We lease cutting-room machines to sewing factories, and they keep asking for an automatic cutter for stacks of cloth. A lay comes off the spreading table, a computer-guided knife cuts the parts, and they leave at the other end, ready to pick. Lays longer than the machine have to pass through in steps, without anyone dragging them. These units change hands every season and run all day among lint and new operators. We'd build 150 a year, and I want the factory cost near €45,000.

The lay is up to 60 mm high once it's pressed down, and the cloth up to 1.6 m wide. I want at least 1.8 m of lay cut per step, at 50 m/min. A full lay pushes back on the blade with about 50 N. Please use the straight blades we already stock, 2.5 x 8.5 x 253.5 mm, and have the machine keep them sharp. Cut parts mustn't wander while their neighbours are being cut. If somebody leans into the path of the moving part, it has to stop before it shoves them.

The spreading tables are 800 mm high. Floor space is 5.2 x 3.0 m with everything on, console included. Our riggers lift from the long sides with toe jacks that need 50 mm of height, and they won't take more than 4 tonnes. Sites give us 400 V three-phase, 25 kW at most, and air at 6 bar. The customer's own people must be able to empty the lint and see which breaker has tripped without tools.

---

**Holding a stack that is being cut apart**

1. *Suction holds the lay.* Clamps hold only the edge, and every finished part is loose. I plan for 250 mbar, which presses with 25 kN on each square metre. Cloth leaks, so thin film from a roll at the infeed covers the lay. The 15 kW blower takes most of the 25 kW supply.

2. *The bed is a conveyor of bristles.* The knife must pass below the bottom ply. It would cut a plain belt, and a throwaway underlay costs money on every lay. Bristles give way and let air through. Standard nylon blocks, 100 x 100 x 42 mm, snap into 56 extruded aluminium slats, 19 to a slat. Lowered, the blade's tip moves between 30 and 5 mm below the 800 mm table line. It stays 6 mm above the feet of the bristles.

**Carrying the vacuum without moving the rails**

3. *Five 180 x 180 x 6 tubes cross the chamber.* Each carries 0.48 x 1.9 m of bed, or 22.8 kN, over 1,920 mm. The sag is 5WL³/384EI = 0.5 mm. An 80 x 80 x 5 tube would sag 7 mm, more than the 5 mm by which the tip stays under the lay. The same tubes hold the side walls apart.

4. *The rails stand on pads that are milled after welding.* Welding distorts a frame of this length, and machining two strips costs less than machining the whole frame. A shim at each end of the bridge takes up the rail gauge, measured with the vacuum on.

5. *The bed advances at 60 mbar.* Over 2.4 x 1.9 m that presses with 27 kN. At an assumed friction of 0.2 it needs 5.5 kN, and the weight of bed and lay adds about 1 kN. The worm gearmotor and its chain give 840 N m on a 128 mm sprocket radius, or 6.6 kN, so 60 mbar is the upper limit. Full vacuum would need 24 kN and a far larger drive, only to spare the blower a change of speed. The slats slide on four acetal strips.

**A light bridge, driven at both ends**

6. *The bridge is an aluminium extrusion, 116 x 110 mm.* It weighs about 22 kg; the same section in steel would weigh 64 kg. With an estimated 45 kg head at mid-span it sags less than 0.4 mm.

7. *Each end has its own 1 kW servo, 5:1 reducer, pinion and rack.* Each gives 3.2 x 5 x 0.95 / 0.032 = 475 N. If one end supplied the whole 2,850 N peak, the yaw would be about 3.1 kN m, or 9 kN sideways on each guide block. The same motor size drives the head across, with 475 N against the blade's 50 N.

**A knife that lifts at every sharp corner**

8. *The knife motor stays on the carriage.* On the slide it would add 3.3 kg to each lift. Two belts run along a pair of folding arms to the crank. Their centre distances are fixed at 190 and 177.5 mm, so lifting doesn't change belt tension.

9. *An air cylinder lifts the slide.* The knife needs to be up, down or at one sharpening height, so a servo axis would buy nothing. A 32 mm bore pushes with 482 N at 6 bar. The crank runs at 6,000 rpm with a 25 mm stroke. Its 135 g of reciprocating mass makes 0.135 x 0.0125 x 628² = 666 N. The crank web balances half, so air and weight hold the slide down.

10. *The blade turns to follow the path.* A 400 W servo with 4:1 gears gives 4.9 N m. The feed force at the blade's half width asks for 50 x 0.00425 = 0.2 N m, and the rest turns the spindle quickly. One bronze guide sits under the spindle, the other in the presser foot just above the lay. Each has a carbide roller behind the blade.

11. *A grinding sleeve sits beside the raised blade.* It is pushed against one bevel, and the spindle then turns the other to it. A rubber bush lets the sleeve lie along the edge.

**Fitting the floor, the riggers and the lint**

12. *Blower, filter and control cabinet sit under the unloading table.* A separate cabinet would need floor of its own and loose hoses at every move. The lint bag draws out at the far side, behind a panel held by ball studs. Breakers show through a clear door behind another such panel.

13. *Four pads under the sills take the toe jacks,* with 58 mm beneath them.

14. *Feelers at the ends of the gantry trigger a braked stop.* For 115 kg moving, 2,850 N gives 24.8 m/s². From 2 m/s that takes 81 mm, plus 30 mm for an assumed 15 ms response. The long feelers reach 122 mm. Toward the unloading end the feelers reach only 54 mm, so travel there is held to 1.2 m/s, which needs 47 mm.

15. *Two energy chains carry leads and air.* One runs in a trough beside the frame, the other in a tray behind the bridge.

**How it is made at 150 a year**

- Frame and chamber: S235 tube, sawn, and laser-cut plate, welded. This needs no patterns, and asks for straight cuts and reachable seams.
- Skins and cabinet: laser-cut, folded DC01 sheet.
- Styling panels, hood and end covers: vacuum-formed ABS with drafted walls. Injection tools over a metre long would not pay back.
- Slats and bridge: extruded 6063-T6, with one constant section each.
- Head plates and housings: milled 6061-T6. Piston and connecting rod: 7075-T6, to keep the moving mass down.
- Spindle, crank and gears: turned 42CrMo4, the gears hobbed.
- Bought: guides, servos, bearings, chains, bristle blocks, blower, filter, cylinders and electrics.

**Order of assembly**

1. Weld the frame, mill the rail pads, drill, paint and level.
2. Fit strips, shafts, sprockets and chains, then slats and bristles.
3. Fit the bristle cleaner, close the chamber and install gearmotor, blower and cabinet.
4. Hang skins and panels, and fit the unloading table.
5. Build the head on its bridge at a bench.
6. Fit rails and racks, draw the vacuum with the blower on a temporary supply, measure the gauge, choose shims and mount the bridge.
7. Fit film holder and console.
8. Lay cables and hoses, test the stops and close the covers.

In service, two screws free the blade, which is lowered, swung forward out of the guides and drawn up out of the presser foot's slot. The outer belt arm comes off after its two pulleys, with its pinch screws slack and its circlip off, and opens the way to the inner belt.

**Check against the brief**

- Lay of 60 mm: met at full vacuum, with 68 mm under the bridge. This is tight. Springy cloth must stay pressed down while it advances, so its height at 60 mbar has to be measured. Above 68 mm, the bridge must go up.
- Cloth 1.6 m wide, 1.8 m a step: met, with knife travel of 1.8 x 2.1 m.
- Longer lays in steps: to be tested, as the bed's drive has almost nothing to spare at 60 mbar. Friction above 0.2 calls for less suction or a larger gearmotor.
- 50 m/min against 50 N: the axes have the force; cut quality is to be tested.
- Stock blades: met. Sharpening: to be tested.
- Parts staying put: to be tested on slippery cloth.
- Stopping before a shove: missed over the bed. The sums cover only a body that meets the feelers at the gantry's ends. Even there, 111 of 122 mm rests on the assumed 15 ms, without the motors' inertia or the feeler's travel before it switches. Measure the whole stop, and lower the top speed to suit. The head's guard reaches about 100 mm beyond the feelers toward the infeed, and nothing senses a person in the head's path across. A light curtain or scanner has still to be added.
- Table height 800 mm: met.
- Floor 5.2 x 3.0 m: met, at 4.66 x 2.70 m with hand wheel and console.
- Toe jacks: height met, 58 mm. The fixed panels at the infeed end overhang their pads by about 100 mm, so the length of the riggers' toes is to be checked. Mass under 4 t: estimated at 3 t, to be weighed.
- Supply: air met, at 6 bar. Power isn't shown: about 22 kW is the sum of rated outputs, without losses in motors and inverters. Work out the input while cutting, and cap the blower's inverter if it passes 25 kW.
- Lint and breakers: met. Resetting a breaker still means undoing the door's four screws.
- All day among lint and new operators, moved every season: open until a long run in a factory, and a check of the rail gauge after a move.
- €45,000: not costed. The parts list must be priced before release. The air-driven lift, formed panels, sawn tube and local milling serve the cost target.

The crank's big-end bearing is the weak spot for all-day use. I estimate 3,000 h, so it is a planned replacement.

design.py (build123d, millimetres) builds the pieces and their assembly, and ends with product, the parts list, where each made piece names the folder of its shop programs. Its other words: bodies: what moves as one, the first standing still; joins: how the copies of a body hold; joints: a tree, each at 0 in the pose drawn; loops: pins that close a linkage; couples: gears, screws, belts and cables; cables: drawn only; order: each copy with the way it comes from, and how far; show: about six seconds of the product at work; yearly: how many are made in a year; spec: the ratings, loads, sizes and flows of such a product; drives: what moves each axis; tools: tool points with their payload. Part 1 of 7:

FILE: design.py
"""Multi-ply fabric cutter: bristle conveyor in a vacuum chamber, gantry, reciprocating knife.

Bed and gantry pieces are laid out from the machine's datum (x along the bed, y across, z up),
head pieces from the knife line; stock, turned and bought pieces stand on their own origin.
The pair (a, b) of a size means "from a to b". The operator's side is the near one, at -y.
"""
from functools import cache
from math import acos, asin, atan2, ceil, cos, degrees, hypot, pi, radians, sin, sqrt, tan

from build123d import *


RIGHT, LEFT, FAR, NEAR, UP, DOWN = (1, 0, 0), (-1, 0, 0), (0, 1, 0), (0, -1, 0), (0, 0, 1), (0, 0, -1)
SIDES = (-1, 1)
BASE = (Align.CENTER, Align.CENTER, Align.MIN)
SKIN_T, SHEET_T, PLATE_T, FLOOR_T, CHEEK_T, WALL_T, SLAB_T, PAD_T = 1.9, 3.04, 4.76, 6.35, 9.53, 12.7, 15.88, 19.05
SHELL_T = 3  # formed covers
RIM_GAP = 0.3  # between a trimmed rim and what it stands on
TOOL_RISE = 20  # a forming tool stands this far beyond the rim of its cover
PRESS, TIGHT, SHRINK = 0.03, 0.06, 0.08  # interference: ground into reamed, turned into bored, and steel into aluminium that runs warm
BUSH_GRIP, BOND = 0.04, 0.025  # oversize of a plain bush; play of a seat with retaining compound
LEAD = 0.5  # lead-in chamfer of seats and shafts

# ---- Frame: tubes are (width, height, wall)
TABLE = 800
WALL_Y = 960
FRAME_Y = WALL_Y + WALL_T
PLINTH, PLINTH_Y, PLINTH_Z, PLINTH_X, PLINTH_SLANT = (100, 60, 5), 940, 8, (-1565, 1578), (40, 45)
FEET_X, FEET_Y, FOOT_PAD, FOOT_PLATE, FOOT_HEXAGON = (-1480, -453, 1300), 1032, 80, (80, 70), (24, 14)  # under the sills, where a spanner reaches foot and lock nut from the side
FORK_PAD, FORK_PAD_X = (175, 80), (-742, 1047)
SILL, SILL_X = (100, 80, 4), (-2000, 1740)
SILL_Z = PLINTH_Z + PLINTH[1]
BASE_Z = SILL_Z + SILL[1]
FLOOR_Z = BASE_Z + FLOOR_T
CROSS_X = (-1950, -1340, -740, -250, 160, 570, 950, 1480, 1690)
UPRIGHT, CORNER_X, CONSOLE_X, UPRIGHT_X = (100, 50, 4), -1975, -1568, (-1180, -250, 450, 1100, 1715)
SIDE_BEAM, BEAM_TOP = (100, 80, 8), 794
RAIL_PAD, RAIL_PAD_BAR, RAIL_PAD_X, RAIL_SHOULDER = 20, 25, -640, 3  # milled on the welded frame: the seats of rail and rack, and the rib that both lie against
BEAM_UNDER = BEAM_TOP - SIDE_BEAM[1]
SKIN_Y, RAIL_Y = FRAME_Y + SILL[0], FRAME_Y + SIDE_BEAM[0] + RAIL_PAD
CONDUIT_Z, CONDUIT_HOLE, CONDUIT_SLOT_X, BEAM_HOLE_X, LEAD_Z = 218, 44, 295, -1925, 732

# ---- Vacuum chamber and bristle conveyor
# At 250 mbar the bed tubes, cross tubes, end ribs and plates stay under 0.6 of yield, and the slats, which lie on strips or shoes wherever the lay covers them, under 50 MPa.
# The bed advances at 60 mbar or less, which the drive's 6.5 kN overcome.
# The chamber's ends and side guards are bedded in silicone, and each screw through it is set with sealant; neither is drawn
CHAMBER_X, FLOOR_END, FLOOR_SEAM, SLANT_Z = (-740, 2140), 1880, 570, 390
BED_TUBE, BED_TUBE_X = (180, 180, 6), (-250, 220, 700, 1180, 1650)  # they fill the room between the runs of the chain, and keep the X rails to their gauge under vacuum
END_RIB, END_RIB_Z, END_LAP = (80, 50, 5), 625, 6
SLIDE_BAR, SLIDE_X, SLIDE_Y = (40, 60, 4), (-535, 1935), (-700, -250, 250, 700)
STRIP_T, STRIP_X, STRIP_LEAD, STRIP_WEAR = 10, (-479, 1879), 60, 2  # the screws' heads lie below the depth that may wear
SHOE_T, SHOE_R, SHOE_TAIL, SHOE_SCREWS, SHOE_SCREW_Z = 20, 145.4, 90, (-15, 65), 692  # about the shaft, just inside the slats' path
BLOCK, BLOCK_H, BLOCKS = 100, 42, 19  # standard bristle block
BED_HALF = BLOCK * BLOCKS / 2
SLAT_W, SLAT_H, SLAT_T, SLAT_HALF, SLAT_LIP, SLAT_RIB_X, AIR_HOLE, AIR_PITCH = 98, 22, 3, WALL_Y - 2, 41, 16, 15, 160
BED_CHAIN = dict(pitch=50, teeth=(16, 16), links=112, roller=18, height=25, inside=16.3, plate=3)
DRIVE_CHAIN = dict(pitch=25.4, teeth=(25, 15), links=64, roller=15.88, height=21, inside=17, plate=3)  # ISO 606 16B-1
CHAIN_Y, DRIVE_CHAIN_Y, CHAIN_TAB = 850, 1036, 20
SLAT_Z = TABLE - BLOCK_H - SLAT_H
SHAFT_D, SHAFT_X, SHAFT_END = 50, (-500, 1900), 1030
SEAL_D, SEAL_W = 68, 8  # DIN 3760
SHAFT_Z = SLAT_Z - CHAIN_TAB - BED_CHAIN["pitch"] / 2 / sin(pi / BED_CHAIN["teeth"][0])
SPROCKET_T, SPROCKET_HUB, SPROCKET_PIN, PIN_OFFSET = 16, 80, 12, 18
PIN_SEAT = SPROCKET_PIN - PRESS  # the pin is tight in the shaft, and slides through the hub
UNIT_SQUARE, UNIT_BOLTS, UNIT_FLANGE, UNIT_HEIGHT, UNIT_GRUB = 143, 111, 16, 54.6, 45.6  # UCF210
TAKE_UP, TAKE_UP_PLATE, TAKE_UP_BOLTS, TAKE_UP_LUG, TAKE_UP_GAP = 15, (160, 200), (90, 164), (15, 20, 40), 17  # each end of the idler shaft is drawn out by a screw, and clamped
RETURN_RAIL, RETURN_X, RETURN_Z, RETURN_LEAD = (9.5, 70), (-480, 1880), 2 * SHAFT_Z - SLAT_Z - SLAT_H, 55  # the slats' ends ride on them from sprocket to sprocket; the bristles hang free
PAD_X, PAD_Y = (-1330, -755), (838, 1003)
GEARMOTOR_Z, GEARMOTOR_Y, GEARMOTOR_FEET, GEARMOTOR_FOOT, CHAIN_TAKE_UP = FLOOR_Z + PAD_T + 103, 928, (250, 100), 14, 16  # the chain pulls at the middle of its shaft end, ISO 775 35 x 58
SIDE_GUARD_T, SIDE_GUARD_Z, SIDE_GUARD_SCREW_Z = 9.5, (764, TABLE - PLATE_T), 779
COMB_LENGTH, COMB_BEND, COMB_FINGER, COMB_PITCH, END_FLANGE = 300, (135, 4), (95, 6, 3.5), 25, 55  # the bent length and its angle; a finger's length, root and tip
TUFT_GAP = 7
BED_MIDDLE = sum(SHAFT_X) / 2
CLEANER_X, CLEANER_Y, CLEANER_RAIL, CLEANER_TRAVEL, CLEANER_LIFT, CLEANER_FLOAT = -378, -750, 1760, 1500, 30, 3
CLEANER_Z = (FLOOR_Z, FLOOR_Z + 55, FLOOR_Z + 115)  # rail, lift cylinder, suction head
NOZZLE, NOZZLE_H, NOZZLE_HOSE, HOSE_HOLE = 76, 72, 64, (-200, 325)
CLEANER_LOOP, HOSE_BEND = 170, 100  # hose and air line each lie in a loop, which rolls beside the rail as the cleaner travels

# ---- Bay under the unloading table
SUCTION_Y, SUCTION_Z, SUCTION_D, FILTER_LENGTH = 150, 420, 150, 330
FILTER_X, GASKET_T, GASKET_GAP = CHAMBER_X[0] - FLOOR_T, 2.5, 2
FILTER_RING, FLAP_Z, SIDE_INLET = (6, 158, 30), 110, (160, 215)  # its screws; the flap's place along the drum; the inlet's reach and place
FILTER_TUBE, FILTER_TUBE_AT, FILTER_TUBE_END = 110, (78, 207), 1085  # the lint bag draws out of it, behind the far left panel: its height over the drum's axis and place along it
BLOWER_X = FILTER_X - GASKET_GAP - FILTER_LENGTH - 10
BLOWER_FEET, BLOWER_FOOT_X, BLOWER_PAD = (260, 400), BLOWER_X - 480, (310, 50)
BLOWER_OUTLET, SILENCER_Y = (BLOWER_X - 125, SUCTION_Z + 150), 600
BOX_X, BOX_Y, BOX_TOP, BOX_FLANGE = (-1900, -1050), (-900, -330), 500, 30
BOX_MIDDLE, HATCH, LID_LAP, LID_Z = (sum(BOX_X) / 2, sum(BOX_Y) / 2), (740, 460), 25, BOX_TOP + SKIN_T
PANEL_Z = FLOOR_Z + PLATE_T
DEVICES = {  # length, width, height; places on the mounting plate
    "Servo drive": ((170, 60, 170), [(-1170, -850 + 70 * k) for k in range(5)]),
    "Conveyor inverter": ((150, 75, 140), [(-1170, -480), (-1170, -390)]),
    "Blower inverter": ((250, 170, 200), [(-1460, -440)]),
    "Motion controller": ((200, 110, 50), [(-1460, -620)]),
    "Computer": ((230, 170, 70), [(-1460, -790)]),
    "Power supply": ((160, 65, 125), [(-1760, -522)]),
    "Safety relay": ((100, 45, 115), [(-1760, -725)]),
    "Contactor": ((90, 55, 100), [(-1760, -665), (-1760, -600)]),
    "Terminal block": ((140, 120, 60), [(-1760, -820)]),
    "Braking resistor": ((200, 60, 40), [(-1760, -420)]),
}
AIR_UNIT = ((90, 130, 220), (-1900, -200))
BOX_HOLES_Y, BOX_HOLE_Z, BOX_HOLE = (-820, -720, -620, -520, -420), 400, 50
FAN, FAN_HOLES, FAN_Z, BOX_VENTS_Y, FAN_GRILLE_T = (120, 38), 105, 270, (-775, -615, -455), 12
DOORS, DOOR_WAY, DOOR_LAP, DOOR_WINDOW = [(-1745, 335), (-1355, 335)], (236, 250), 18, (280, 300)  # breakers and drives are reached from the operator's side, behind the left panel
VENT_SLOT, VENT_PITCH = (50, 10), (60, 16)
GRILLES = [((-730, FAN_Z), 5, 10), ((SUCTION_Y, SUCTION_Z), 5, 12), ((SILENCER_Y, BLOWER_OUTLET[1]), 3, 11)]  # control box, blower motor, exhaust: middle, columns, rows

# ---- Unloading table
ROLLER_X, ROLLER_Z, ROLLER_D, ROLLER_HALF, BELT_T = (-2266, -845), 753.5, 76, 945, 3  # rollers
CHEEK_Y, CHEEK_H = FRAME_Y - CHEEK_T, 74
AXLE_D, AXLE_FLATS, AXLE_PLAY = 25, 20, 0.4  # the drum motor's flats sit in both cheeks and take its torque
TABLE_DECK_X, TABLE_DECK_Z, TABLE_RIB, TABLE_RIB_X = (-2215, -895), (735, 791.3), (40, 40, 3), (-2050, -1550, -1050)
CLINCH_NUT = (6, 8.7, 11, 4)  # thread, shank, body and its height
BELT_TAKE_UP, JACK_LUG, JACK_X, JACK_Y = 24, (12, 15, 25), ROLLER_X[0] + 32, FRAME_Y + 6
TABLE_BOLT_X, STANDOFF = (-1880, -1100), 25
COVER_Y, COVER_Z, COVER_SCREW_Z = RAIL_Y + STANDOFF, 711, 731
WINDOW_X, CAP_END = (-623, 1921), 2050  # where the X rail lies open
CAP_X = (WINDOW_X[1] + CAP_END) / 2
TABLE_STOP = (-2095, 1040)

# ---- Skins and styling panels: corners are (x, z)
SKIN_OUT, SKIN_Z, SKIN_SEAM = SKIN_Y + SKIN_T, (67, 711), 470
SKIN_FLOAT = 2  # the skins' screws lie in slots, which take up the welded frame's length
SKIN_TAIL = [(1740, 67), (1850, 140), (1970, 145, 15), (2045, 280, 15), (2160, 285), (2160, 711)]
CROWN_R, CROWN_Z, PANEL_EDGE = 2400, 640, 8
PANELS = {  # rim's stand-off, crown's height, rim, draft of each edge
    "left": (RIM_GAP, 88, [(-2004, 160), (-880, 137), (-652, 578), (-2004, 668)], (15, 4, 14, 3)),
    "middle": (RIM_GAP, 88, [(-848, 137), (-238, 122), (175, 522), (-632, 577)], (15, 4, 14, 4)),
    "right": (55, 135, [(-88, 114), (1790, 96), (2140, 432), (415, 522)], (15, 10, 26, 58)),
}
CHAIN_WAY, CHAIN_WAY_DEPTH = [(-165, 620), (-165, 525, 35), (130, 505), (-82, 300, 35), (-20, 235), (380, 620)], 50  # toward the left end of the travel the energy chain runs in behind the near middle panel
TROUGH_X, TROUGH_Z, TROUGH_Y = (480, 1860), (170, 200, 425), 1128
TROUGH_MIDDLE = sum(TROUGH_X) / 2
BOSS_D, BOSS_PILOT = 25, 3.7
CATCH, CATCH_LIP, STUD_COLLAR, STUD_BALL = (6.2, 12, 4), 1.5, 3, 7.5  # the left and middle panels pull off by hand: ball studs in rubber catches (bore, hole, length)
STUD_FOOT, STUD_BOSSES, SCREWED_BOSSES = SKIN_OUT + CATCH_LIP + STUD_COLLAR, ("Low boss", "High boss"), ("Long boss", "Trough boss")
PANEL_BOSSES = {  # panel, height, foot, places along x
    "Low boss": ("left", 230, STUD_FOOT, (-1920, -1520, -950, -700, -320)),
    "High boss": ("left", 470, STUD_FOOT, (-1920, -1520, -800, -610, -160)),
    "Long boss": ("right", 156, SKIN_OUT, (150, 900, 1600)),
    "Trough boss": ("right", 390, TROUGH_Y, (TROUGH_MIDDLE - 520, TROUGH_MIDDLE, TROUGH_MIDDLE + 520)),
}
TRIM = [(1118, 174), (1397, 174), (1999, 539), (1999, 661), (1834, 661), (1830, 604, 15), (1641, 604)]
INSET = [(-135, 208), (-88, 148), (76, 314), (20, 352, 20)]
SKIN_PLUG, PLUG_SIZES, SKIN_SLOT = (-600, 682), {"Skin plug": (20, 24), "Switch hole plug": (12, 15.5)}, ((1963, 489), (36, 20))
TRIM_STAY, TRIM_STAY_Y = [(1869, 380), (1930, 380), (1908, 520), (1869, 520)], 1172
FOOT_COVER_X, FOOT_COVER_Z, FOOT_COVER_DEPTH = (2048, 2156), (490, 708), 45
MAIN_SWITCH, SWITCH_BLOCK, MAINS_INLET, AIR_INLET, AIR_HOLES_Y = (-900, 615), (64, 70), (-520, 230), (-200, 300), (-320, -280)
GROMMETS = {"Grommet": (44, BOX_HOLE, 6), "Conduit grommet": (33, CONDUIT_HOLE, 4.8), "Hose grommet": (59, NOZZLE_HOSE, FLOOR_T), "Air line grommet": (6.5, 14, FLOOR_T), "Air inlet grommet": (12.5, 16, 2),
            "Lead grommet": (7, 11, PLATE_T)}  # bore, hole, length

# ---- Console
ARM_W, ARM_Y, ARM_Z, ARM_R, ARM_THROAT = 110, (-1238, -1148), (615, 797), 80, 695
ARM_NOTCH = [(CONSOLE_X + s * (ARM_W / 2 + 3), *rest) for s, rest in ((-1, (ARM_Z[0] - 4, 9)), (1, (ARM_Z[0] - 4, 9)), (1, (TABLE,)), (-1, (TABLE,)))]
NECK_D, NECK_WALL, NECK_Y, ARM_HOLE, MONITOR_LEAD_Y = 60, 3, -1193, (34, 656), -1062
CONSOLE_BOLT_Z, CONSOLE_SLEEVE = (636, 676), (11, 16)
TRAY, TRAY_Y, TRAY_Z, TRAY_EDGE = (700, 372), -1214, (880, 917), 14
PAN, PAN_Z = (630, 330), (860, 890)
POST_Y, POST_W, POST_KNEE, MONITOR_LEAN, VESA_UP, VESA = -1018, 66, 1080, 15, 95, 100  # VESA 100
MONITOR, TOUCH, TOUCH_Y = (510, 305, 60), (235, 150, 90), -1190
TRAY_STOP, TRAY_START, ARM_SCREW_Z = (CONSOLE_X - 228, -1320), (CONSOLE_X - 146, -1320), 780

# ---- Film holder
FILM_X, FILM_W, FILM_FOOT, FILM_KNEE, FILM_BEND = 2128, 124, 722, 1100, 130
FILM_BAR, FILM_TUBE, GUIDE_BAR, GUIDE_BAR_D = (2275, 1247), (50, 2), (FILM_X, 1067), 25
FILM_PLATE_Y, FILM_COVER_Y = RAIL_Y + CHEEK_T, RAIL_Y + 62
FILM_STOP, JOURNAL_D, BUSH_D, PLUG_LENGTH = (FILM_X, 883), 20, 23, 30
FILM_SHOULDER, FILM_SPACER, FILM_COLLAR = RAIL_Y - 1.7, 16, 24  # the wheel's shaft draws out of the collar, and the tube lifts out to take a roll
STOP_PLATE_Y = FILM_COVER_Y + 0.1  # the formed face comes out full
FILM_BOSSES = [(FILM_X, 970), (2200, 1172)]
POST_BAND_Z, FILM_COVER_HOLE = (799, 844), (2110, 1107)
FILM_LEAD_X, FILM_LEAD_Z = FILM_X + 35, FILM_STOP[1] - 50  # where the stop button's lead passes the post
WHEEL_D, WHEEL_T, WHEEL_HUB, WHEEL_GRIP, WHEEL_HOLLOW = 150, 30, (50, 16), 36, 18
WHEEL_Y = FILM_COVER_Y + 2

# ---- Linear guides: rail width, height, screw seat; block height, width, length, holes along and across, thread
GUIDE_20 = dict(width=20, height=17.5, seat=9, top=30, block=44, length=77.5, holes=(36, 32), thread=5)
GUIDE_15 = dict(width=15, height=15, seat=9.7, top=28, block=34, length=61.4, holes=(26, 26), thread=4)
RAIL_PITCH = 60
END_STOP, END_STOP_SCREWS, BUFFER, BUFFER_Z = (50, 26, 24), (-3, 15), (20, 15), 17
SENSOR_LENGTH, SENSOR_GAP, HOME_MARK, HOME_IN = 50, 1, 10, 10  # a home sensor finds a hole, so far inside the start of its range

# ---- X axis and gantry
GANTRY_X, X_RANGE = 324, (-760, 1340)
X_RAIL_MIDDLE, X_RAIL_LENGTH, X_RAIL_Z, X_BLOCK_SPAN = 640, 2420, 772, 170  # the stops at its ends hold the end covers off the trim
MODULE, PINION_TEETH, PINION_W, PINION_HUB, BACKLASH = 2, 32, 18, (36, 9.5), 0.1  # gearing
PINION_R = MODULE * PINION_TEETH / 2
RACK_W, RACK_H, RACK_SCREW, RACK_PITCH = 20, 25, 15, 200
X_RACK_LENGTH, Y_RACK_LENGTH = 2540, 2040
X_RACK_MIDDLE, X_RACK_TIP = sum(WINDOW_X) / 2, COVER_SCREW_Z - RACK_SCREW
X_PINION_Z = X_RACK_TIP + MODULE - PINION_R
RAIL_COVER_TOP, RAIL_COVER_SCREWS = 745, (4, 660, 379)
TRUCK_Y, TRUCK_T = RAIL_Y + GUIDE_20["top"], 16
TRUCK = [(-122, 1000, 15), (-122, 760, 200), (-78, 626, 20), (78, 626, 12), (87, 654, 3), (62, 654, 10), (62, 708, 10), (105, 708, 3), (122, 760, 100), (122, 1000, 15)]
GEAR_FLANGE, GEAR_HOLES, GEAR_PILOT, GEAR_SHAFT = (116, 80, 10), (100, 60), 70, (20, 45)
MESH_PLAY = 1  # round the pilot, so that the mesh is set before the screws are tightened
BEAM_X, BEAM_Z, BEAM_WALLS, BEAM_PORT, BEAM_WAY = (204, 320), (872, 982), (5, 10), 22, 50  # section
SHIM_T = 1.52  # at each end of the beam; its thickness is chosen to suit the gauge of the X rails, measured under vacuum
END_COVER = [(-131, 1020, 20), (-131, 760, 210), (-85, 612, 28), (85, 612, 28), (131, 760, 210), (131, 1020, 20)]
END_COVER_Y, END_COVER_DRAFT, END_COVER_SLOPE = (1124, 1285), 3, 7
SHIELD, SHIELD_RISE, VENT = [(-102, 950, 20), (-92, 790, 200), (-42, 662, 40), (42, 662, 40), (92, 790, 200), (102, 950, 20)], 10, (90, 8, 921)
END_BOSSES = [(-62, 850), (62, 850)]
BUTTON_Y, END_STOP_X, BUTTONS_X = 1225, -67, (1, 33, 65)
FEELER_Y, FEELER_Z, FEELER_DROP, FEELER_REACH = 1165, 815, (60, 140), (54, 122)
X_SENSOR = (GANTRY_X - 85, COVER_Z + 7)
LIMITS, LIMIT_D, LIMIT_GAP, LIMIT_NUT = [(-394, 666), (1658, 689)], 12, 2, (17, 4)  # two switches in the near skins, which see the pinion's face
LIMIT_HOLES_X, Y_LIMIT_IN = (LIMITS[0][0] + 30, LIMITS[1][0] - 30), 100
# Energy chains: outside and inside width and height, and the diameter of the bundle in each. The leads fill half of the X chain and a third of the Y chain.
X_CARRIER, Y_CARRIER, BRACKET_LENGTH, BRACKET_FLOOR = dict(outside=(40, 32), inside=(30, 25), bundle=28), dict(outside=(48, 26), inside=(38, 20), bundle=21), 50, 5
X_LANE, X_ANCHOR, X_LOOP = PLATE_T - TRUCK_Y + X_CARRIER["outside"][0] / 2, 515, 1365  # at the end of the travel its lower run ends at x = 1800, in the trough
CONDUIT_ARM, CONDUIT_ARM_Z, CONDUIT_SHELF_Z = (50, 70, 150), 637, 645  # its two screws and its shelf, from the truck's middle

# ---- Y axis
KNIFE_X, KNIFE_Y, Y_RANGE = 515, -700, (-200, 1600)
HEAD = Pos(KNIFE_X, KNIFE_Y, 0)
Y_RAIL_LENGTH, Y_RAIL_Z, Y_BLOCK_SPAN = 2070, (899, 955), 160
Y_RACK_TIP, Y_RACK_MIDDLE = BEAM_X[1] - RACK_H, -70
Y_PINION = (Y_RACK_TIP + MODULE - PINION_R - KNIFE_X, -128)
Y_LANE, Y_ANCHOR, Y_LOOP, BEAM_OUTLET_Y = BEAM_X[0] - 30, 15, 180, -150  # the middle of the chain's bend runs from y = 80 to 980, over its tray
Y_TRAY, Y_TRAY_Z, Y_TRAY_LIP, Y_TRAY_SCREW_Z = (-30, 1000), (871, 897), 58, 888

# ---- Head, from the knife line
CARRIAGE_X = (BEAM_X[1] + GUIDE_20["top"] - KNIFE_X, BEAM_X[1] + GUIDE_20["top"] - KNIFE_X + 16)
CARRIAGE = [(-152, 868, 8), (152, 868, 8), (152, 1035, 8), (74, 1050, 12), (74, 1400, 8), (-74, 1400, 8), (-152, 1230, 12)]
DECK_Z = (1012, 1028)
DECK = [(CARRIAGE_X[0], -172), (CARRIAGE_X[0], 172), (-296, 172, 8), (-312, 150, 8), (-312, -150, 8), (-296, -172, 8)]
VALVES, BOARD, BOARD_AT, BOARD_HOLES, BOARD_RISE = ((100, 70, 55), (-245, -35)), (90, 70), (-240, 55), (80, 60), 8
Y_SENSOR, CARRIAGE_HOLE = (-298, 55), (-108, 1110)
BOARD_PLUGS = {"feed": (4, 28), "valves": (-15, -28), "reed switches": (15, -28), "home": (-38, 0), "pointer": (38, 10), "sharpener": (38, -10)}
LIFT_STROKE, Z_RAIL_Y, Z_RAIL_MIDDLE, Z_RAIL_LENGTH, Z_BLOCK_Z = 140, 40, 1145, 340, (1150, 1275)
SLIDE_BACK = CARRIAGE_X[1] + GUIDE_15["top"]
SLIDE_FRONT, SLIDE_HALF, SLIDE_TOP, EAR_Z = SLIDE_BACK + 20, 62, 1382, (1135, 1165)
LIFT_CYLINDER, TOP_DAMPER, LOW_DAMPER, LIFT_BRACKET_Z = (SLIDE_BACK + 10, -95), (SLIDE_BACK + 10, -135), (SLIDE_BACK + 10, -108), (1190, 1210)
DAMPER_LENGTH, DAMPER_TIP, DAMPER_NUT = 50, 2, (19, 5)  # the lower shock absorber sets the plunge depth; both are drawn pressed in
BEARING_61816, BEARING_6002, BEARING_6201, BEARING_30_8, BEARING_688 = (80, 100, 10), (15, 32, 9), (12, 32, 10), (8, 22, 11), (8, 16, 5)
HOUSING_Z, HOUSING_FRONT = (1082, 1112), 125
C_MODULE, C_TEETH, C_GEAR_W = 1.5, (96, 24), 12
C_MOTOR_X, C_MOTOR_Z, C_LEGS = C_MODULE * sum(C_TEETH) / 2, 1146, (37, 52)
SERVO_60 = dict(size=60, length=120, pilot=50, holes=49.5, screw=5, shaft=(14, 30))
SERVO_80 = dict(size=80, length=145, pilot=70, holes=63.6, screw=6, shaft=(15, 62))
PISTON_D, SPINDLE_NOSE, SPINDLE_TOP, SPINDLE_TUBE, BLADE_WAY = 30, 1052, 1235, 40, 12
PISTON_BODY, PISTON_RING, RING_GROOVE, HOLDER_D = 28.5, (27, 4), 4.15, 13  # the piston runs dry in the ground bore, on two rings of filled PTFE
DISH_ROD, DISH_ROD_AT, DISH_ROD_TOP, GEAR_SCREW_R = 12, (-30, 0), 1168, 30  # behind the blade, clear of the sharpener on both bevels
BLADE, BLADE_TIP, BLADE_BEVEL, BLADE_POINT = (8.5, 2.5, 253.5), 910, 22, 12  # standard blade
BLADE_TOP = BLADE_TIP + BLADE[2]
# With its two screws out, the blade is lowered until its head clears the spindle, swung forward out of the open guides and drawn up out of the dish's slot.
BLADE_SHANK, BLADE_HOLES, BLADE_WINDOW, DISH_SLOT = 30, (5, 13), 20, (30, 4.76)
SWIVEL_Z, SWIVEL_SEAT = BLADE_TOP + 6, BEARING_30_8[1] - 0.02  # N7, and bonded, as the piston runs warm
KNIFE_GUIDE, KNIFE_GAP, BACK_PIN, BACK_ROLLER, GUIDE_SCREW, SLOT_RELIEF = ((-20, 16), 28, 10), 0.1, 3, 9, (8, 8.5), (-15, 3.5)
BACK_PIN_X = -BLADE[0] / 2 - 0.08 - BACK_ROLLER / 2  # a carbide roller on the pin takes the feed force
SLOT_MOUTH = 5  # leads the blade into the guide as it plunges
# The web balances the crank pin, the big end and half of the 135 g that reciprocate. At 6000 rpm 360 N are left, against 600 N of air and weight on the lift; the big end lasts 3000 h.
CRANK_Z, CRANK_R, ROD_LENGTH, CRANK_WEB, CRANK_WEB_Y, CRANK_TONGUE, CRANK_PIN_DEPTH = 1350, 12.5, 140, 65, (7, 21), 24, 9
WRIST_Z, WRIST_BORE = CRANK_Z - CRANK_R - ROD_LENGTH, 7.97
QUILL_D, QUILL_Y, CRANK_BLOCK_Y = 42, (22, 123), (22, 62)
KNIFE_MOTOR, MOTOR_PLATE_Y = (-250, 1320), (59, 75)
PULLEY_TEETH, PULLEY_PITCH, PULLEY_LENGTH, PULLEY_HUB, PULLEY_SCREW, PULLEY_FLAT, FLAT_W = 24, 5, 28, 9, 23.5, 1, 12.7
BELT_LENGTHS, BELT_W = (500, 475), 16
ARM_LENGTHS = tuple((length - PULLEY_TEETH * PULLEY_PITCH) / 2 for length in BELT_LENGTHS)
BEARING_3002, ARM_RELIEF = (15, 32, 13), 45  # the belts run beside the arms, so the elbow has double-row bearings; the arms are as thick as these, but for the spanner's room round each pivot
ARM_PLAY, SLEEVE_IN, PIVOT_BORE, ELBOW_D = 0.2, 8, 32.1, BEARING_3002[0] - BOND
ECCENTRIC, ECCENTRIC_THROW, ECCENTRIC_HEXAGON = 40, 1.5, (46, 4)  # each arm pivots on one; a spanner turns it to tighten the belt, and the arm's pinch screw locks it
ARM_EYES, ARM_EAR, ARM_SLIT, PINCH_OUT = (50, 44), (10, 16), 2.381, 4.5
SLEEVE_GROOVE = (30.3, 1.6)  # DIN 471 32
PIVOT_Y = (MOTOR_PLATE_Y[1], QUILL_Y[1])
PULLEY_Y = tuple(y + 18 for y in PIVOT_Y)
FOOT_Z, FOOT_STROKE, DISH_D, DISH_FLOOR, RING_Z = 880, 80, 160, 888, (886, 900)
SOLE_BORE, SOLE_SCREW_R, DISH_LIFT = 88, 68, 1  # the sole, which does not turn, presses the lay; the dish turns clear of it
FOOT_ROD, FOOT_ROD_D, FOOT_ROD_TOP, FOOT_CYLINDER, POINTER = (-60, 104), 12, 1075, (-10, 104), (117, 104)
FOOT_GUIDE_Z, FOOT_GUIDE_FRONT, FOOT_GUIDE_HALF, BALL_BUSH = (925, 985), -28, 20, (12, 21, 57)
# The sleeve meets the middle of the near bevel, and of the other one with the spindle at -122 degrees. On its rubber bush it tilts to lie along the blade down to the tip,
# and gives 1 mm for 8 N, so that it presses with 2 to 7 N, which costs the motor 0.04 N m at most. A second pass, with the lift held 40 lower, sharpens the 90 of edge that a full lay wears.
STONE_D, STONE_Z, STONE_X, STONE_STROKE, STONE_FEED, STONE_LIP = 36, (904, 962), 9.5, 75, 1, 1.5
STONE_BUSH, STONE_BUSH_Z = (8, 22, 12), 930
STONE = (STONE_X, STONE_FEED - STONE_STROKE - (STONE_D / 2 + (BLADE[0] / 2 - STONE_X) * sin(radians(BLADE_BEVEL))) / cos(radians(BLADE_BEVEL)))
STONE_MOTOR, STONE_SLIDE_Z, STONE_CYLINDER_Y, STONE_CARRIAGE_Y = (30, -160), (964, 980), (-330, -115), -260
STONE_PLATE_X = FOOT_GUIDE_FRONT + FLOOR_T
STONE_SLIDE_X, STONE_AXIS_Z = STONE_PLATE_X + 32, sum(STONE_SLIDE_Z) / 2
REGULATOR, REGULATOR_Y, REGULATOR_Z, GAUGE = (27, 24, 70), -350, 956, (38, 16, 42)  # the gauges' diameter, depth and distance
HOOD_RIM, HOOD_Z, HOOD_HALF, COVER_DRAFT = -87, 1012, 190, 3
HOOD = [(-67, 965), (-67, 1461), (-300, 1448, 130), (-344, 1220, 800), (-356, 985, 10)]
HOOD_CHEEK, HOOD_FACET = [(-67, 968), (-67, 1449), (-262, 1437, 110), (-298, 1220, 800), (-303, 988, 10)], (115, 194)
GUARD_RIM, GUARD_Z, GUARD_HALF, GUARD_EDGE = -130, 908, 197, 24
GUARD = [(-150, 850), (164, 865), (164, 1300, 350), (75, 1457, 130), (-150, 1467)]
GUARD_TRIM = [(-140, 1440), (-93, 1240, 300), (-93, 890)]
GUARD_SLOPE = degrees(atan2(GUARD[4][1] - GUARD[3][1], GUARD[3][0] - GUARD[4][0]))
GUARD_NOTCH = Pos(60, 0, 994) * Rot(0, GUARD_SLOPE, 0)
GUARD_SLOT, GUARD_GRIP = (118, 1347, 16), ((-50, 15), 1428)
HOOD_STRAP, HOOD_SCREW_Z, HOOD_SCREW_PAIR = 40, (1100, 1243), 20
COVER_FRAME_Z, FRAME_ARM_Y, HOOD_SCREW_X, GUARD_SCREW_X, GUARD_SWITCH_X = (1085, 1385), (166, 181), -138, -65, -44
CARRIER_ARM_X, CARRIER_ARM_SCREW_X = (-349, -288), -300  # the leads rise into the hood behind the deck

# ---- Screws. For each size: pitch, clearance hole, cap head, button head's diameter and height, key
# The grub screws of hubs, and all screws of gantry, head, slats and blower but those of blade, covers and belt arms, are set with thread locker.
THREADS = {3: (0.5, 3.4, 5.5, 5.7, 1.65, 2.5), 4: (0.7, 4.5, 7, 7.6, 2.2, 3), 4.8: (1.6, 5.5, 0, 9.5, 3.7, 3), 5: (0.8, 5.5, 8.5, 9.5, 2.75, 4),
           6: (1, 6.6, 10, 10.5, 3.3, 5), 8: (1.25, 9, 13, 14, 4.4, 6), 10: (1.5, 11, 16, 17.5, 5.5, 8), 12: (1.75, 14, 18, 21, 6.6, 10), 14: (2, 16, 21, 0, 0, 12)}
CAP, BUTTON, SUNK, GRUB, TAPPING = "ISO4762", "ISO7380", "ISO10642", "ISO4026", "TAPPING"


class Screws:
    """Screws of one size: their heads bear at the spots, they point along way, and they pass grip before their thread takes."""

    def __init__(self, kind, size, length, grip, way, spots):
        self.kind, self.size, self.length, self.grip = kind, size, length, grip
        self.seats = [(Vector(spot), Vector(way).normalized()) for spot in spots]

    def and_also(self, way, spots):
        self.seats += [(Vector(spot), Vector(way).normalized()) for spot in spots]
        return self

    def mirrored(self):
        self.seats += [(Vector(p.X, -p.Y, p.Z), Vector(w.X, -w.Y, w.Z)) for p, w in self.seats]
        return self

    def on(self, places):
        self.seats = [((place * Pos(p)).position, (place * Pos(w)).position - place.position) for place in places for p, w in self.seats]
        return self


def row(count, pitch, middle=0):
    return [middle + (k - (count - 1) / 2) * pitch for k in range(count)]


def corners(size, middle=(0, 0)):
    return [(middle[0] + a * size[0] / 2, middle[1] + b * size[1] / 2) for a in SIDES for b in SIDES]


def ring(count, radius, start=0):
    return [(radius * cos(radians(start + 360 * k / count)), radius * sin(radians(start + 360 * k / count))) for k in range(count)]


def aim(at, way, across=None):
    """A place at a point, its z along way and its x along across."""
    return Plane(at, x_dir=across, z_dir=way).location


def facing(x):
    """The places of a piece that is drawn on the near side, and turned about x for the far one."""
    return [Pos(x, 0) * Rot(0, 0, turn) * Pos(-x, 0) for turn in (0, 180)]


def rail_holes(length, middle=0):
    return row(int((length - 14) // RAIL_PITCH) + 1, RAIL_PITCH, middle)


def rack_holes(length):
    return row(int(length // RACK_PITCH), RACK_PITCH)


def chain_path(pitch, teeth, links, **_):
    """The links of a chain round two sprockets on the x axis, the sprockets' distance, and the angle of a pin on each."""
    (r1, r2), span = [pitch / 2 / sin(pi / n) for n in teeth], pitch * links / 3
    for _ in range(30):
        slope = degrees(asin((r1 - r2) / span))
        wrap = teeth[1] * (0.5 - slope / 180)
        run = (links - wrap - teeth[0] * (0.5 + slope / 180)) / 2
        span = run * pitch / cos(radians(slope))
    polar = lambda r, angle: Vector(r, 0).rotate(Axis.Z, angle)
    pins = [polar(r1, 90 - slope) + polar(s * pitch, -slope) if s <= run
            else Vector(span, 0) + polar(r2, 90 - slope - (s - run) * 360 / teeth[1]) if s <= run + wrap
            else Vector(span, 0) + polar(r2, slope - 90) - polar((s - run - wrap) * pitch, slope) if s <= 2 * run + wrap
            else polar(r1, slope - 90 - (s - 2 * run - wrap) * 360 / teeth[0]) for s in range(links)]
    links = [Location((p + q) / 2, (0, 0, degrees(atan2(q.Y - p.Y, q.X - p.X)))) for p, q in zip(pins, pins[1:] + pins[:1])]
    return links, span, (90 - slope, 90 - slope - (ceil(run) - run) * 360 / teeth[1])


def elbow_place():
    """Where the two belt arms meet, below the line from motor to crank."""
    dx, dz = -KNIFE_MOTOR[0], CRANK_Z - KNIFE_MOTOR[1]
    turn = atan2(dz, dx) - acos((ARM_LENGTHS[0] ** 2 + dx * dx + dz * dz - ARM_LENGTHS[1] ** 2) / (2 * ARM_LENGTHS[0] * hypot(dx, dz)))
    return KNIFE_MOTOR[0] + ARM_LENGTHS[0] * cos(turn), KNIFE_MOTOR[1] + ARM_LENGTHS[0] * sin(turn)


def hood_side(x):
    return HOOD_HALF - (HOOD_RIM - x) * tan(radians(COVER_DRAFT))


def guard_side(x):
    return GUARD_HALF - (x - GUARD_RIM) * tan(radians(COVER_DRAFT))


# ---- Places that follow from the sizes
BED_LINKS = chain_path(**BED_CHAIN)[0]
BED_PLANE = aim((SHAFT_X[0], 0, SHAFT_Z), NEAR, RIGHT)
SLATS = [BED_PLANE * link * Pos(0, CHAIN_TAB) * Rot(-90, 0, 0) for link in BED_LINKS[::2]]
DRIVE_LINKS, DRIVE_SPAN, DRIVE_PHASE = chain_path(**DRIVE_CHAIN)
GEARMOTOR_X = SHAFT_X[0] - sqrt(DRIVE_SPAN ** 2 - (SHAFT_Z - GEARMOTOR_Z) ** 2)
DRIVE_PLANE = aim((SHAFT_X[0], DRIVE_CHAIN_Y, SHAFT_Z), NEAR, (GEARMOTOR_X - SHAFT_X[0], 0, GEARMOTOR_Z - SHAFT_Z))
DRIVE_WHEELS = [DRIVE_PLANE * Pos(x, 0) * Rot(0, 0, turn) * Rot(180, 0, 0) for x, turn in zip((0, DRIVE_SPAN), DRIVE_PHASE)]
BED_WHEELS = [aim((x, s * CHAIN_Y, SHAFT_Z), (0, -s, 0), UP) for x in SHAFT_X for s in SIDES]
TAKE_UPS = [aim((SHAFT_X[1], s * FRAME_Y, SHAFT_Z), (0, s, 0), RIGHT) for s in SIDES]
SHAFT_UNITS = [aim((x, s * y, SHAFT_Z), (0, s, 0), UP) for x, y in zip(SHAFT_X, (FRAME_Y, FRAME_Y + SLAB_T)) for s in SIDES]
LUG_X = TAKE_UP_PLATE[0] / 2 + TAKE_UP_GAP
SHOES = [turn * Pos(SHAFT_X[0], y + SLIDE_BAR[0] / 2, SHAFT_Z) for turn in facing(BED_MIDDLE) for y in SLIDE_Y]
COMBS = [Pos(BED_MIDDLE, 0, TABLE - PLATE_T) * Rot(0, 0, turn) * Pos(SHAFT_X[0] - BED_MIDDLE, 0) for turn in (0, 180)]
END_RIBS = [Pos(x, 0, TABLE - PLATE_T - END_RIB[1] / 2) for x in row(2, CHAMBER_X[1] - CHAMBER_X[0] - END_RIB[0], BED_MIDDLE)] + [Pos(FILTER_X - END_RIB[0] / 2, 0, END_RIB_Z)]
BLOWER_PADS = [Pos(BLOWER_FOOT_X, y, FLOOR_Z) for y in row(2, BLOWER_FEET[1], SUCTION_Y)]
FILTER_PLACE = aim((FILTER_X - GASKET_GAP, SUCTION_Y, SUCTION_Z), LEFT, FAR)
FILTER_LID = aim((FILTER_X - GASKET_GAP - FILTER_TUBE_AT[1], FILTER_TUBE_END, SUCTION_Z + FILTER_TUBE_AT[0]), FAR, RIGHT)
FAN_GRILLES = [aim((x, y, FAN_Z), way, UP) for x, way in zip(BOX_X, (LEFT, RIGHT)) for y in BOX_VENTS_Y]
BOX_DOORS = [aim((x, BOX_Y[0] - SKIN_T, z), NEAR, RIGHT) for x, z in DOORS]
SLANT = Vector(CHAMBER_X[1] - FLOOR_END, 0, SLANT_Z - BASE_Z).normalized()
SLANT_IN = Vector(-SLANT.Z, 0, SLANT.X)
FEET = [Pos(x, s * FEET_Y) for s in SIDES for x in FEET_X]
UPRIGHTS = [(x, s) for s in SIDES for x in UPRIGHT_X] + [(CONSOLE_X, 1)]
CATCHES = [aim((x, s * SKIN_OUT, z), (0, -s, 0)) for s in SIDES for _, z, _, xs in map(PANEL_BOSSES.get, STUD_BOSSES) for x in xs]
LIMIT_SWITCHES = [aim((x, LIMIT_GAP - TRUCK_Y - TRUCK_T + GEAR_SHAFT[1], z), FAR) for x, z in LIMITS]
HOLE_PLUGS = {"Skin plug": aim((SKIN_PLUG[0], -SKIN_OUT, SKIN_PLUG[1]), NEAR), "Switch hole plug": aim((LIMITS[1][0], SKIN_OUT, LIMITS[1][1]), FAR)}
MONITOR_PLACE = Pos(CONSOLE_X, POST_Y, POST_KNEE) * Rot(90 - MONITOR_LEAN, 0, 0) * Pos(0, VESA_UP)
X_RAILS = [aim((X_RAIL_MIDDLE, s * RAIL_Y, X_RAIL_Z), (0, s, 0), RIGHT) for s in SIDES]
X_BLOCKS = [aim((x, s * RAIL_Y, X_RAIL_Z), (0, s, 0), RIGHT) for s in SIDES for x in row(2, X_BLOCK_SPAN, GANTRY_X)]
X_GEARS = [aim((GANTRY_X, s * (TRUCK_Y + TRUCK_T), X_PINION_Z), (0, -s, 0), (s, 0, 0)) for s in SIDES]
Y_RAILS = [aim((BEAM_X[1], 0, z), RIGHT, FAR) for z in Y_RAIL_Z]
Y_BLOCKS = [aim((BEAM_X[1] - KNIFE_X, y, z), RIGHT, FAR) for z in Y_RAIL_Z for y in row(2, Y_BLOCK_SPAN)]
Y_GEAR = aim((*Y_PINION, DECK_Z[1]), DOWN, RIGHT)
Z_RAILS = [aim((CARRIAGE_X[1], s * Z_RAIL_Y, Z_RAIL_MIDDLE), RIGHT, UP) for s in SIDES]
Z_BLOCKS = [aim((CARRIAGE_X[1], s * Z_RAIL_Y, z), RIGHT, UP) for s in SIDES for z in Z_BLOCK_Z]
PAST_RAIL = 2 + BUFFER[1] + END_STOP[0] / 2
END_STOPS = [aim((X_RAIL_MIDDLE + e * (X_RAIL_LENGTH / 2 + PAST_RAIL), s * RAIL_Y, X_RAIL_Z), (0, s, 0), (e, 0, 0)) for s in SIDES for e in SIDES]
Y_STOPS = [aim((BEAM_X[1], s * (Y_RAIL_LENGTH / 2 + PAST_RAIL), Y_RAIL_Z[1]), RIGHT, (0, s, 0)) for s in SIDES]
BUFFER_SEAT = aim((-END_STOP[0] / 2, 0, BUFFER_Z), RIGHT)
END_COVERS = [Pos(GANTRY_X, 0) * Rot(0, 0, turn) for turn in (0, 180)]
ELBOW = elbow_place()
ARM_ENDS = [(KNIFE_MOTOR, ELBOW), ((0, CRANK_Z), ELBOW)]
BELT_ARMS = [aim((a[0], y + ARM_PLAY, a[1]), FAR, (b[0] - a[0], 0, b[1] - a[1])) for (a, b), y in zip(ARM_ENDS, PIVOT_Y)]
ARM_EYE_PLACES = [arm * Pos(0, ECCENTRIC_THROW) * Rot(0, 0, -degrees(atan2(ECCENTRIC_THROW, length))) for arm, length in zip(BELT_ARMS, ARM_LENGTHS)]
PINCHES = [eye * Pos(x, 0, width / 2) for eye, length in zip(ARM_EYE_PLACES, ARM_LENGTHS)
           for x, width in ((-ARM_EYES[0] / 2 - PINCH_OUT, BEARING_6002[2]), (length + ARM_EYES[1] / 2 + PINCH_OUT, BEARING_3002[2]))]
PULLEYS = [aim((x, y, z), FAR, UP) for ends, y in zip(ARM_ENDS, PULLEY_Y) for x, z in ends]
STONE_PULLEYS = [aim((*at, STONE_SLIDE_Z[1]), UP, RIGHT) for at in (STONE, STONE_MOTOR)]
KNIFE_GUIDES = [aim((0, 0, DISH_FLOOR), UP, RIGHT), aim((0, 0, SPINDLE_NOSE), DOWN, RIGHT)]
C_MOTOR = aim((C_MOTOR_X, 0, C_MOTOR_Z), DOWN, RIGHT)
KNIFE_SERVO = aim((KNIFE_MOTOR[0], MOTOR_PLATE_Y[0], KNIFE_MOTOR[1]), FAR, UP)
# A pinion is turned until a tooth stands in the gap of its rack; the rack's middle is a gap.
X_OFFSET, Y_OFFSET = [(along + pi * MODULE / 2) % (pi * MODULE) - pi * MODULE / 2 for along in (X_RACK_MIDDLE - GANTRY_X, Y_RACK_MIDDLE - KNIFE_Y - Y_PINION[1])]
X_PINIONS = [gear * Rot(0, 0, 90 - s * degrees(X_OFFSET / PINION_R)) for gear, s in zip(X_GEARS, SIDES)]
Y_PINION_PLACE = Y_GEAR * Rot(0, 0, -degrees(Y_OFFSET / PINION_R))
PINION_SEAT = Pos(0, 0, GEAR_SHAFT[1] - PINION_W)
C_PINION = C_MOTOR * Rot(0, 0, 180 / C_TEETH[1])
C_PINION_SEAT = Pos(0, 0, C_MOTOR_Z - HOUSING_Z[1] - 2 - C_GEAR_W)
TOP_WALL = aim((0, -BUTTON_Y, END_COVER[0][1] - (BUTTON_Y - END_COVER_Y[0]) * tan(radians(END_COVER_SLOPE))), (0, -sin(radians(END_COVER_SLOPE)), cos(radians(END_COVER_SLOPE))), RIGHT)
FEELERS = [aim((s * (END_COVER[-1][0] - (FEELER_Y - END_COVER_Y[0]) * tan(radians(END_COVER_DRAFT))), -FEELER_Y, FEELER_Z),
               (s * cos(radians(END_COVER_DRAFT)), -sin(radians(END_COVER_DRAFT)), 0), DOWN) for s in SIDES]
STOPS = [(aim((*TRAY_STOP, TRAY_Z[1]), UP), SHELL_T), *[(aim((TABLE_STOP[0], s * TABLE_STOP[1], BEAM_TOP + SKIN_T), UP), SKIN_T) for s in SIDES],
         (aim((FILM_STOP[0], -STOP_PLATE_Y - SKIN_T, FILM_STOP[1]), NEAR), SHELL_T + SKIN_T + STOP_PLATE_Y - FILM_COVER_Y), *[(cover * TOP_WALL * Pos(END_STOP_X, 0), SHELL_T) for cover in END_COVERS]]
BUTTONS, START_BUTTON = [cover * TOP_WALL * Pos(x, 0) for cover in END_COVERS for x in BUTTONS_X], Pos(*TRAY_START, TRAY_Z[1])
COVER_STUDS, CAP_STUDS = row(4, 435, -1301.5), row(2, 80, CAP_X)
TRAY_BOSSES = corners((560, 160), (CONSOLE_X, TRAY_Y + 20))
TILT = (sin(radians(COVER_DRAFT)), cos(radians(COVER_DRAFT)))
HOOD_STRAPS = [aim((HOOD_SCREW_X, s * (hood_side(HOOD_SCREW_X) - SHELL_T / TILT[1]), 0), (-TILT[0], s * TILT[1], 0), UP) for s in SIDES]
FILM_TUBE_Y = (FILM_SPACER + FILM_COLLAR - FILM_SHOULDER, RAIL_Y - 8)
X_BRACKETS = [aim((x, X_LANE, z), UP, RIGHT) for x, z in ((X_ANCHOR, TROUGH_Z[1]), (GANTRY_X + CONDUIT_ARM[2], CONDUIT_SHELF_Z))]
Y_BRACKET, HEAD_BRACKET = aim((Y_LANE, Y_ANCHOR, Y_TRAY_Z[0]), UP, FAR), aim((Y_LANE - KNIFE_X, Y_ANCHOR, DECK_Z[0] - PLATE_T), DOWN, FAR)
BRACKET_HOLES = [(x, 0, BRACKET_FLOOR) for x in row(2, BRACKET_LENGTH / 2)]
# Earth points, their paint masked: studs in end panel, control box and its lid; screws in the frame, the near truck and the deck
EARTH_STUDS = [aim((SILL_X[0] - SKIN_T, -800, 520), RIGHT, FAR), aim((-1840, BOX_Y[1] + SKIN_T, 440), NEAR, RIGHT), aim((-1780, -440, LID_Z + SKIN_T), DOWN, RIGHT)]
EARTH_SCREWS, DECK_EARTH = [aim((-1700, -270, FLOOR_Z), UP, LEFT), aim((GANTRY_X + 60, -TRUCK_Y - TRUCK_T, 985), NEAR, RIGHT)], aim((-215, 115, DECK_Z[1]), UP, LEFT)
EARTH_LUGS, LUG_END = [place * Pos(0, 0, SKIN_T) for place in EARTH_STUDS] + EARTH_SCREWS + [HEAD * DECK_EARTH], (21.8, 0, 3.4)

BED_SCREWS = {
    "Wear strip screw": Screws(SUNK, 4, 16, STRIP_T - STRIP_WEAR, DOWN, [(x, y, SLAT_Z - STRIP_WEAR) for y in SLIDE_Y for x in row(6, 460, BED_MIDDLE)]),
    "Shoe screw": Screws(CAP, 8, 30, SHOE_T, NEAR, [(x, SHOE_T, SHOE_SCREW_Z - SHAFT_Z) for x in SHOE_SCREWS]).on(SHOES),
    "Side guard screw": Screws(SUNK, 5, 20, SIDE_GUARD_T, NEAR, [(x, SIDE_GUARD_T - WALL_Y, SIDE_GUARD_SCREW_Z) for x in row(7, 420, BED_MIDDLE)]).mirrored(),
    "Return rail screw": Screws(SUNK, 6, 20, RETURN_RAIL[0], NEAR, [(x, RETURN_RAIL[0] - WALL_Y, RETURN_Z - RETURN_RAIL[1] + 12) for x in row(9, 280, BED_MIDDLE)]).mirrored(),
    "Take up bolt": Screws(CAP, 12, 30, SLAB_T, DOWN, [(*at, SLAB_T) for at in corners(TAKE_UP_BOLTS)]).on(TAKE_UPS),
    "Take up screw": Screws(CAP, 8, 50, TAKE_UP_LUG[0] + TAKE_UP_GAP, LEFT, [(LUG_X + TAKE_UP_LUG[0], 0, SLAB_T / 2)]).on(TAKE_UPS),
    "Bearing unit screw": Screws(CAP, 14, 30, UNIT_FLANGE, DOWN, [(*at, UNIT_FLANGE) for at in corners((UNIT_BOLTS, UNIT_BOLTS))]).on(SHAFT_UNITS),
    "Bearing unit grub": Screws(GRUB, 8, 8, 0, LEFT, [(SHAFT_D / 2 + 8, 0, UNIT_GRUB)]).on(SHAFT_UNITS),
    "Slat screw": Screws(BUTTON, 6, 10, SLAT_T, DOWN, [(0, s * CHAIN_Y, SLAT_T) for s in SIDES]).on(SLATS),
    "Left end screw": Screws(CAP, 5, 12, FLOOR_T, RIGHT, [(FILTER_X, -WALL_Y - WALL_T / 2, z) for z in row(4, 160, 440)]).mirrored(),
    "Right end screw": Screws(CAP, 6, 16, FLOOR_T, LEFT, [(CHAMBER_X[1] + FLOOR_T, -WALL_Y - WALL_T / 2, z) for z in row(3, 140, 600)]).and_also(
        SLANT_IN, [Vector(FLOOR_END, -WALL_Y - WALL_T / 2, BASE_Z) + SLANT * s - SLANT_IN * FLOOR_T for s in (70, 250)]).mirrored(),

    "Comb screw": Screws(SUNK, 5, 12, PLATE_T, DOWN, [(25 - COMB_LENGTH, y, PLATE_T) for y in row(5, 450)]).on(COMBS),
    "Cleaner rail screw": Screws(CAP, 6, 12, 6, DOWN, [(CLEANER_X, y, FLOOR_Z + 6) for y in row(2, CLEANER_RAIL + 24)]),
    "Cleaner lift screw": Screws(CAP, 5, 16, 8, DOWN, [(CLEANER_X, y, CLEANER_Z[1] + 8) for y in row(2, 104, CLEANER_Y)]),
    "Nozzle screw": Screws(CAP, 5, 12, 5, DOWN, [(CLEANER_X, y, CLEANER_Z[2] + 5) for y in row(2, 44, CLEANER_Y)]),
    "Pin comb screw": Screws(TAPPING, 4.8, 13, SKIN_T, LEFT, [(CLEANER_X + NOZZLE / 2 + 14 + SKIN_T, y, CLEANER_Z[2] + NOZZLE_H - 15) for y in row(2, 50, CLEANER_Y)]),
    "Gearmotor screw": Screws(CAP, 12, 30, GEARMOTOR_FOOT, DOWN, [(*at, FLOOR_Z + PAD_T + GEARMOTOR_FOOT) for at in corners(GEARMOTOR_FEET, (GEARMOTOR_X, GEARMOTOR_Y))]),
    "Motor sprocket grub": Screws(GRUB, 8, 10, 0, LEFT, [(30.5, 0, PIN_OFFSET)]).on(DRIVE_WHEELS[1:]),
    "Filter screw": Screws(CAP, 6, 16, 6 + GASKET_GAP, RIGHT, [(FILTER_X - GASKET_GAP - 6, SUCTION_Y + y, SUCTION_Z + z) for y, z in ring(*FILTER_RING)]),
    "Blower screw": Screws(CAP, 10, 25, 12, DOWN, [(*at, FLOOR_Z + PAD_T + 12) for at in corners(BLOWER_FEET, (BLOWER_FOOT_X, SUCTION_Y))]),
    "Silencer screw": Screws(CAP, 6, 12, 6, DOWN, [(x, SILENCER_Y, FLOOR_Z + 6) for x in row(2, 730, BLOWER_OUTLET[0] - 230)]),
    "Mounting plate screw": Screws(BUTTON, 5, 10, PLATE_T, DOWN, [(*at, PANEL_Z) for at in corners((340, 500), BOX_MIDDLE)]),
    "Device screw": Screws(CAP, 4, 6, 2, DOWN, [(x + s * (size[0] / 2 + 6), y, PANEL_Z + 2) for size, places in DEVICES.values() for x, y in places for s in SIDES]),
    "Control box screw": Screws(BUTTON, 6, 8, SKIN_T, DOWN, [(*at, FLOOR_Z + SKIN_T) for at in corners((700, BOX_Y[1] - BOX_Y[0] + BOX_FLANGE + 6), BOX_MIDDLE)]),
    "Box lid screw": Screws(TAPPING, 4.8, 13, SKIN_T, DOWN, [(*at, LID_Z + SKIN_T) for at in corners((HATCH[0] - 100, HATCH[1] + LID_LAP), BOX_MIDDLE)]),
    "Box door screw": Screws(TAPPING, 4.8, 13, PLATE_T, DOWN, [(*at, PLATE_T) for at in corners((DOOR_WAY[0] - 60, DOOR_WAY[1] + DOOR_LAP))]).on(BOX_DOORS),
    "Earth screw": Screws(CAP, 5, 10, 1, DOWN, [(0, 0, 1)]).on(EARTH_SCREWS),
    "Fan screw": Screws(BUTTON, 4, 20, FAN_GRILLE_T + SKIN_T, DOWN, [(*at, FAN_GRILLE_T) for at in corners((FAN_HOLES,) * 2)]).on(FAN_GRILLES),
    "Air unit screw": Screws(CAP, 4, 8, 2, DOWN, [(x, AIR_UNIT[1][1], FLOOR_Z + 2) for x in row(2, AIR_UNIT[0][0] + 12, AIR_UNIT[1][0])]),
    "Idler screw": Screws(CAP, 8, 20, CHEEK_T, FAR, [(ROLLER_X[0], -FRAME_Y, ROLLER_Z)]).mirrored(),
    "Jack screw": Screws(GRUB, 6, 45, 13.5, LEFT, [(JACK_X + JACK_LUG[0] / 2 + 13.5, -JACK_Y, ROLLER_Z)]).mirrored(),  # it bears on the idler screw's head, and tightens and steers the belt; the idler screw then clamps the setting
    "Table deck screw": Screws(SUNK, 6, 20, CHEEK_T + SHEET_T, FAR, [(x, -FRAME_Y, ROLLER_Z) for x in row(3, 580, sum(TABLE_DECK_X) / 2)]).mirrored(),
    "Table bolt": Screws(CAP, 8, 16, SIDE_BEAM[2], FAR, [(x, -FRAME_Y - SIDE_BEAM[2], ROLLER_Z) for x in TABLE_BOLT_X]).mirrored(),
    "X rail screw": Screws(CAP, 5, 20, GUIDE_20["seat"], DOWN, [(x, 0, GUIDE_20["seat"]) for x in rail_holes(X_RAIL_LENGTH)]).on(X_RAILS),
    "X rack screw": Screws(SUNK, 6, 30, RACK_W, FAR, [(X_RACK_MIDDLE + x, -RAIL_Y - RACK_W, COVER_SCREW_Z) for x in rack_holes(X_RACK_LENGTH)]).mirrored(),
    "X stop screw": Screws(CAP, 6, 25, 14, DOWN, [(x, 0, 14) for x in END_STOP_SCREWS]).on(END_STOPS),
    "Rail cover screw": Screws(SUNK, 5, 16, COVER_Y + SKIN_T - RAIL_Y - RACK_W, FAR, [(x, -COVER_Y - SKIN_T, COVER_SCREW_Z) for x in row(*RAIL_COVER_SCREWS)]).on(facing(X_RACK_MIDDLE)),
    "Side cover screw": Screws(BUTTON, 5, 10, SKIN_T, FAR, [(x, -COVER_Y - SKIN_T, COVER_SCREW_Z) for x in COVER_STUDS + CAP_STUDS]).mirrored(),
    "Skin screw": Screws(BUTTON, 4, 8, SKIN_T, FAR, [(x, -SKIN_OUT, 680) for x in (CORNER_X, *UPRIGHT_X)] + [(x, -SKIN_OUT, SILL_Z + 14) for x in row(7, 600, -150)]).mirrored()
    .and_also(NEAR, [(CONSOLE_X, SKIN_OUT, 680)]),
    "End panel screw": Screws(BUTTON, 4, 8, SKIN_T, RIGHT, [(SILL_X[0] - SKIN_T, -FRAME_Y - UPRIGHT[0] / 2, z) for z in row(3, 230, 430)]).mirrored(),
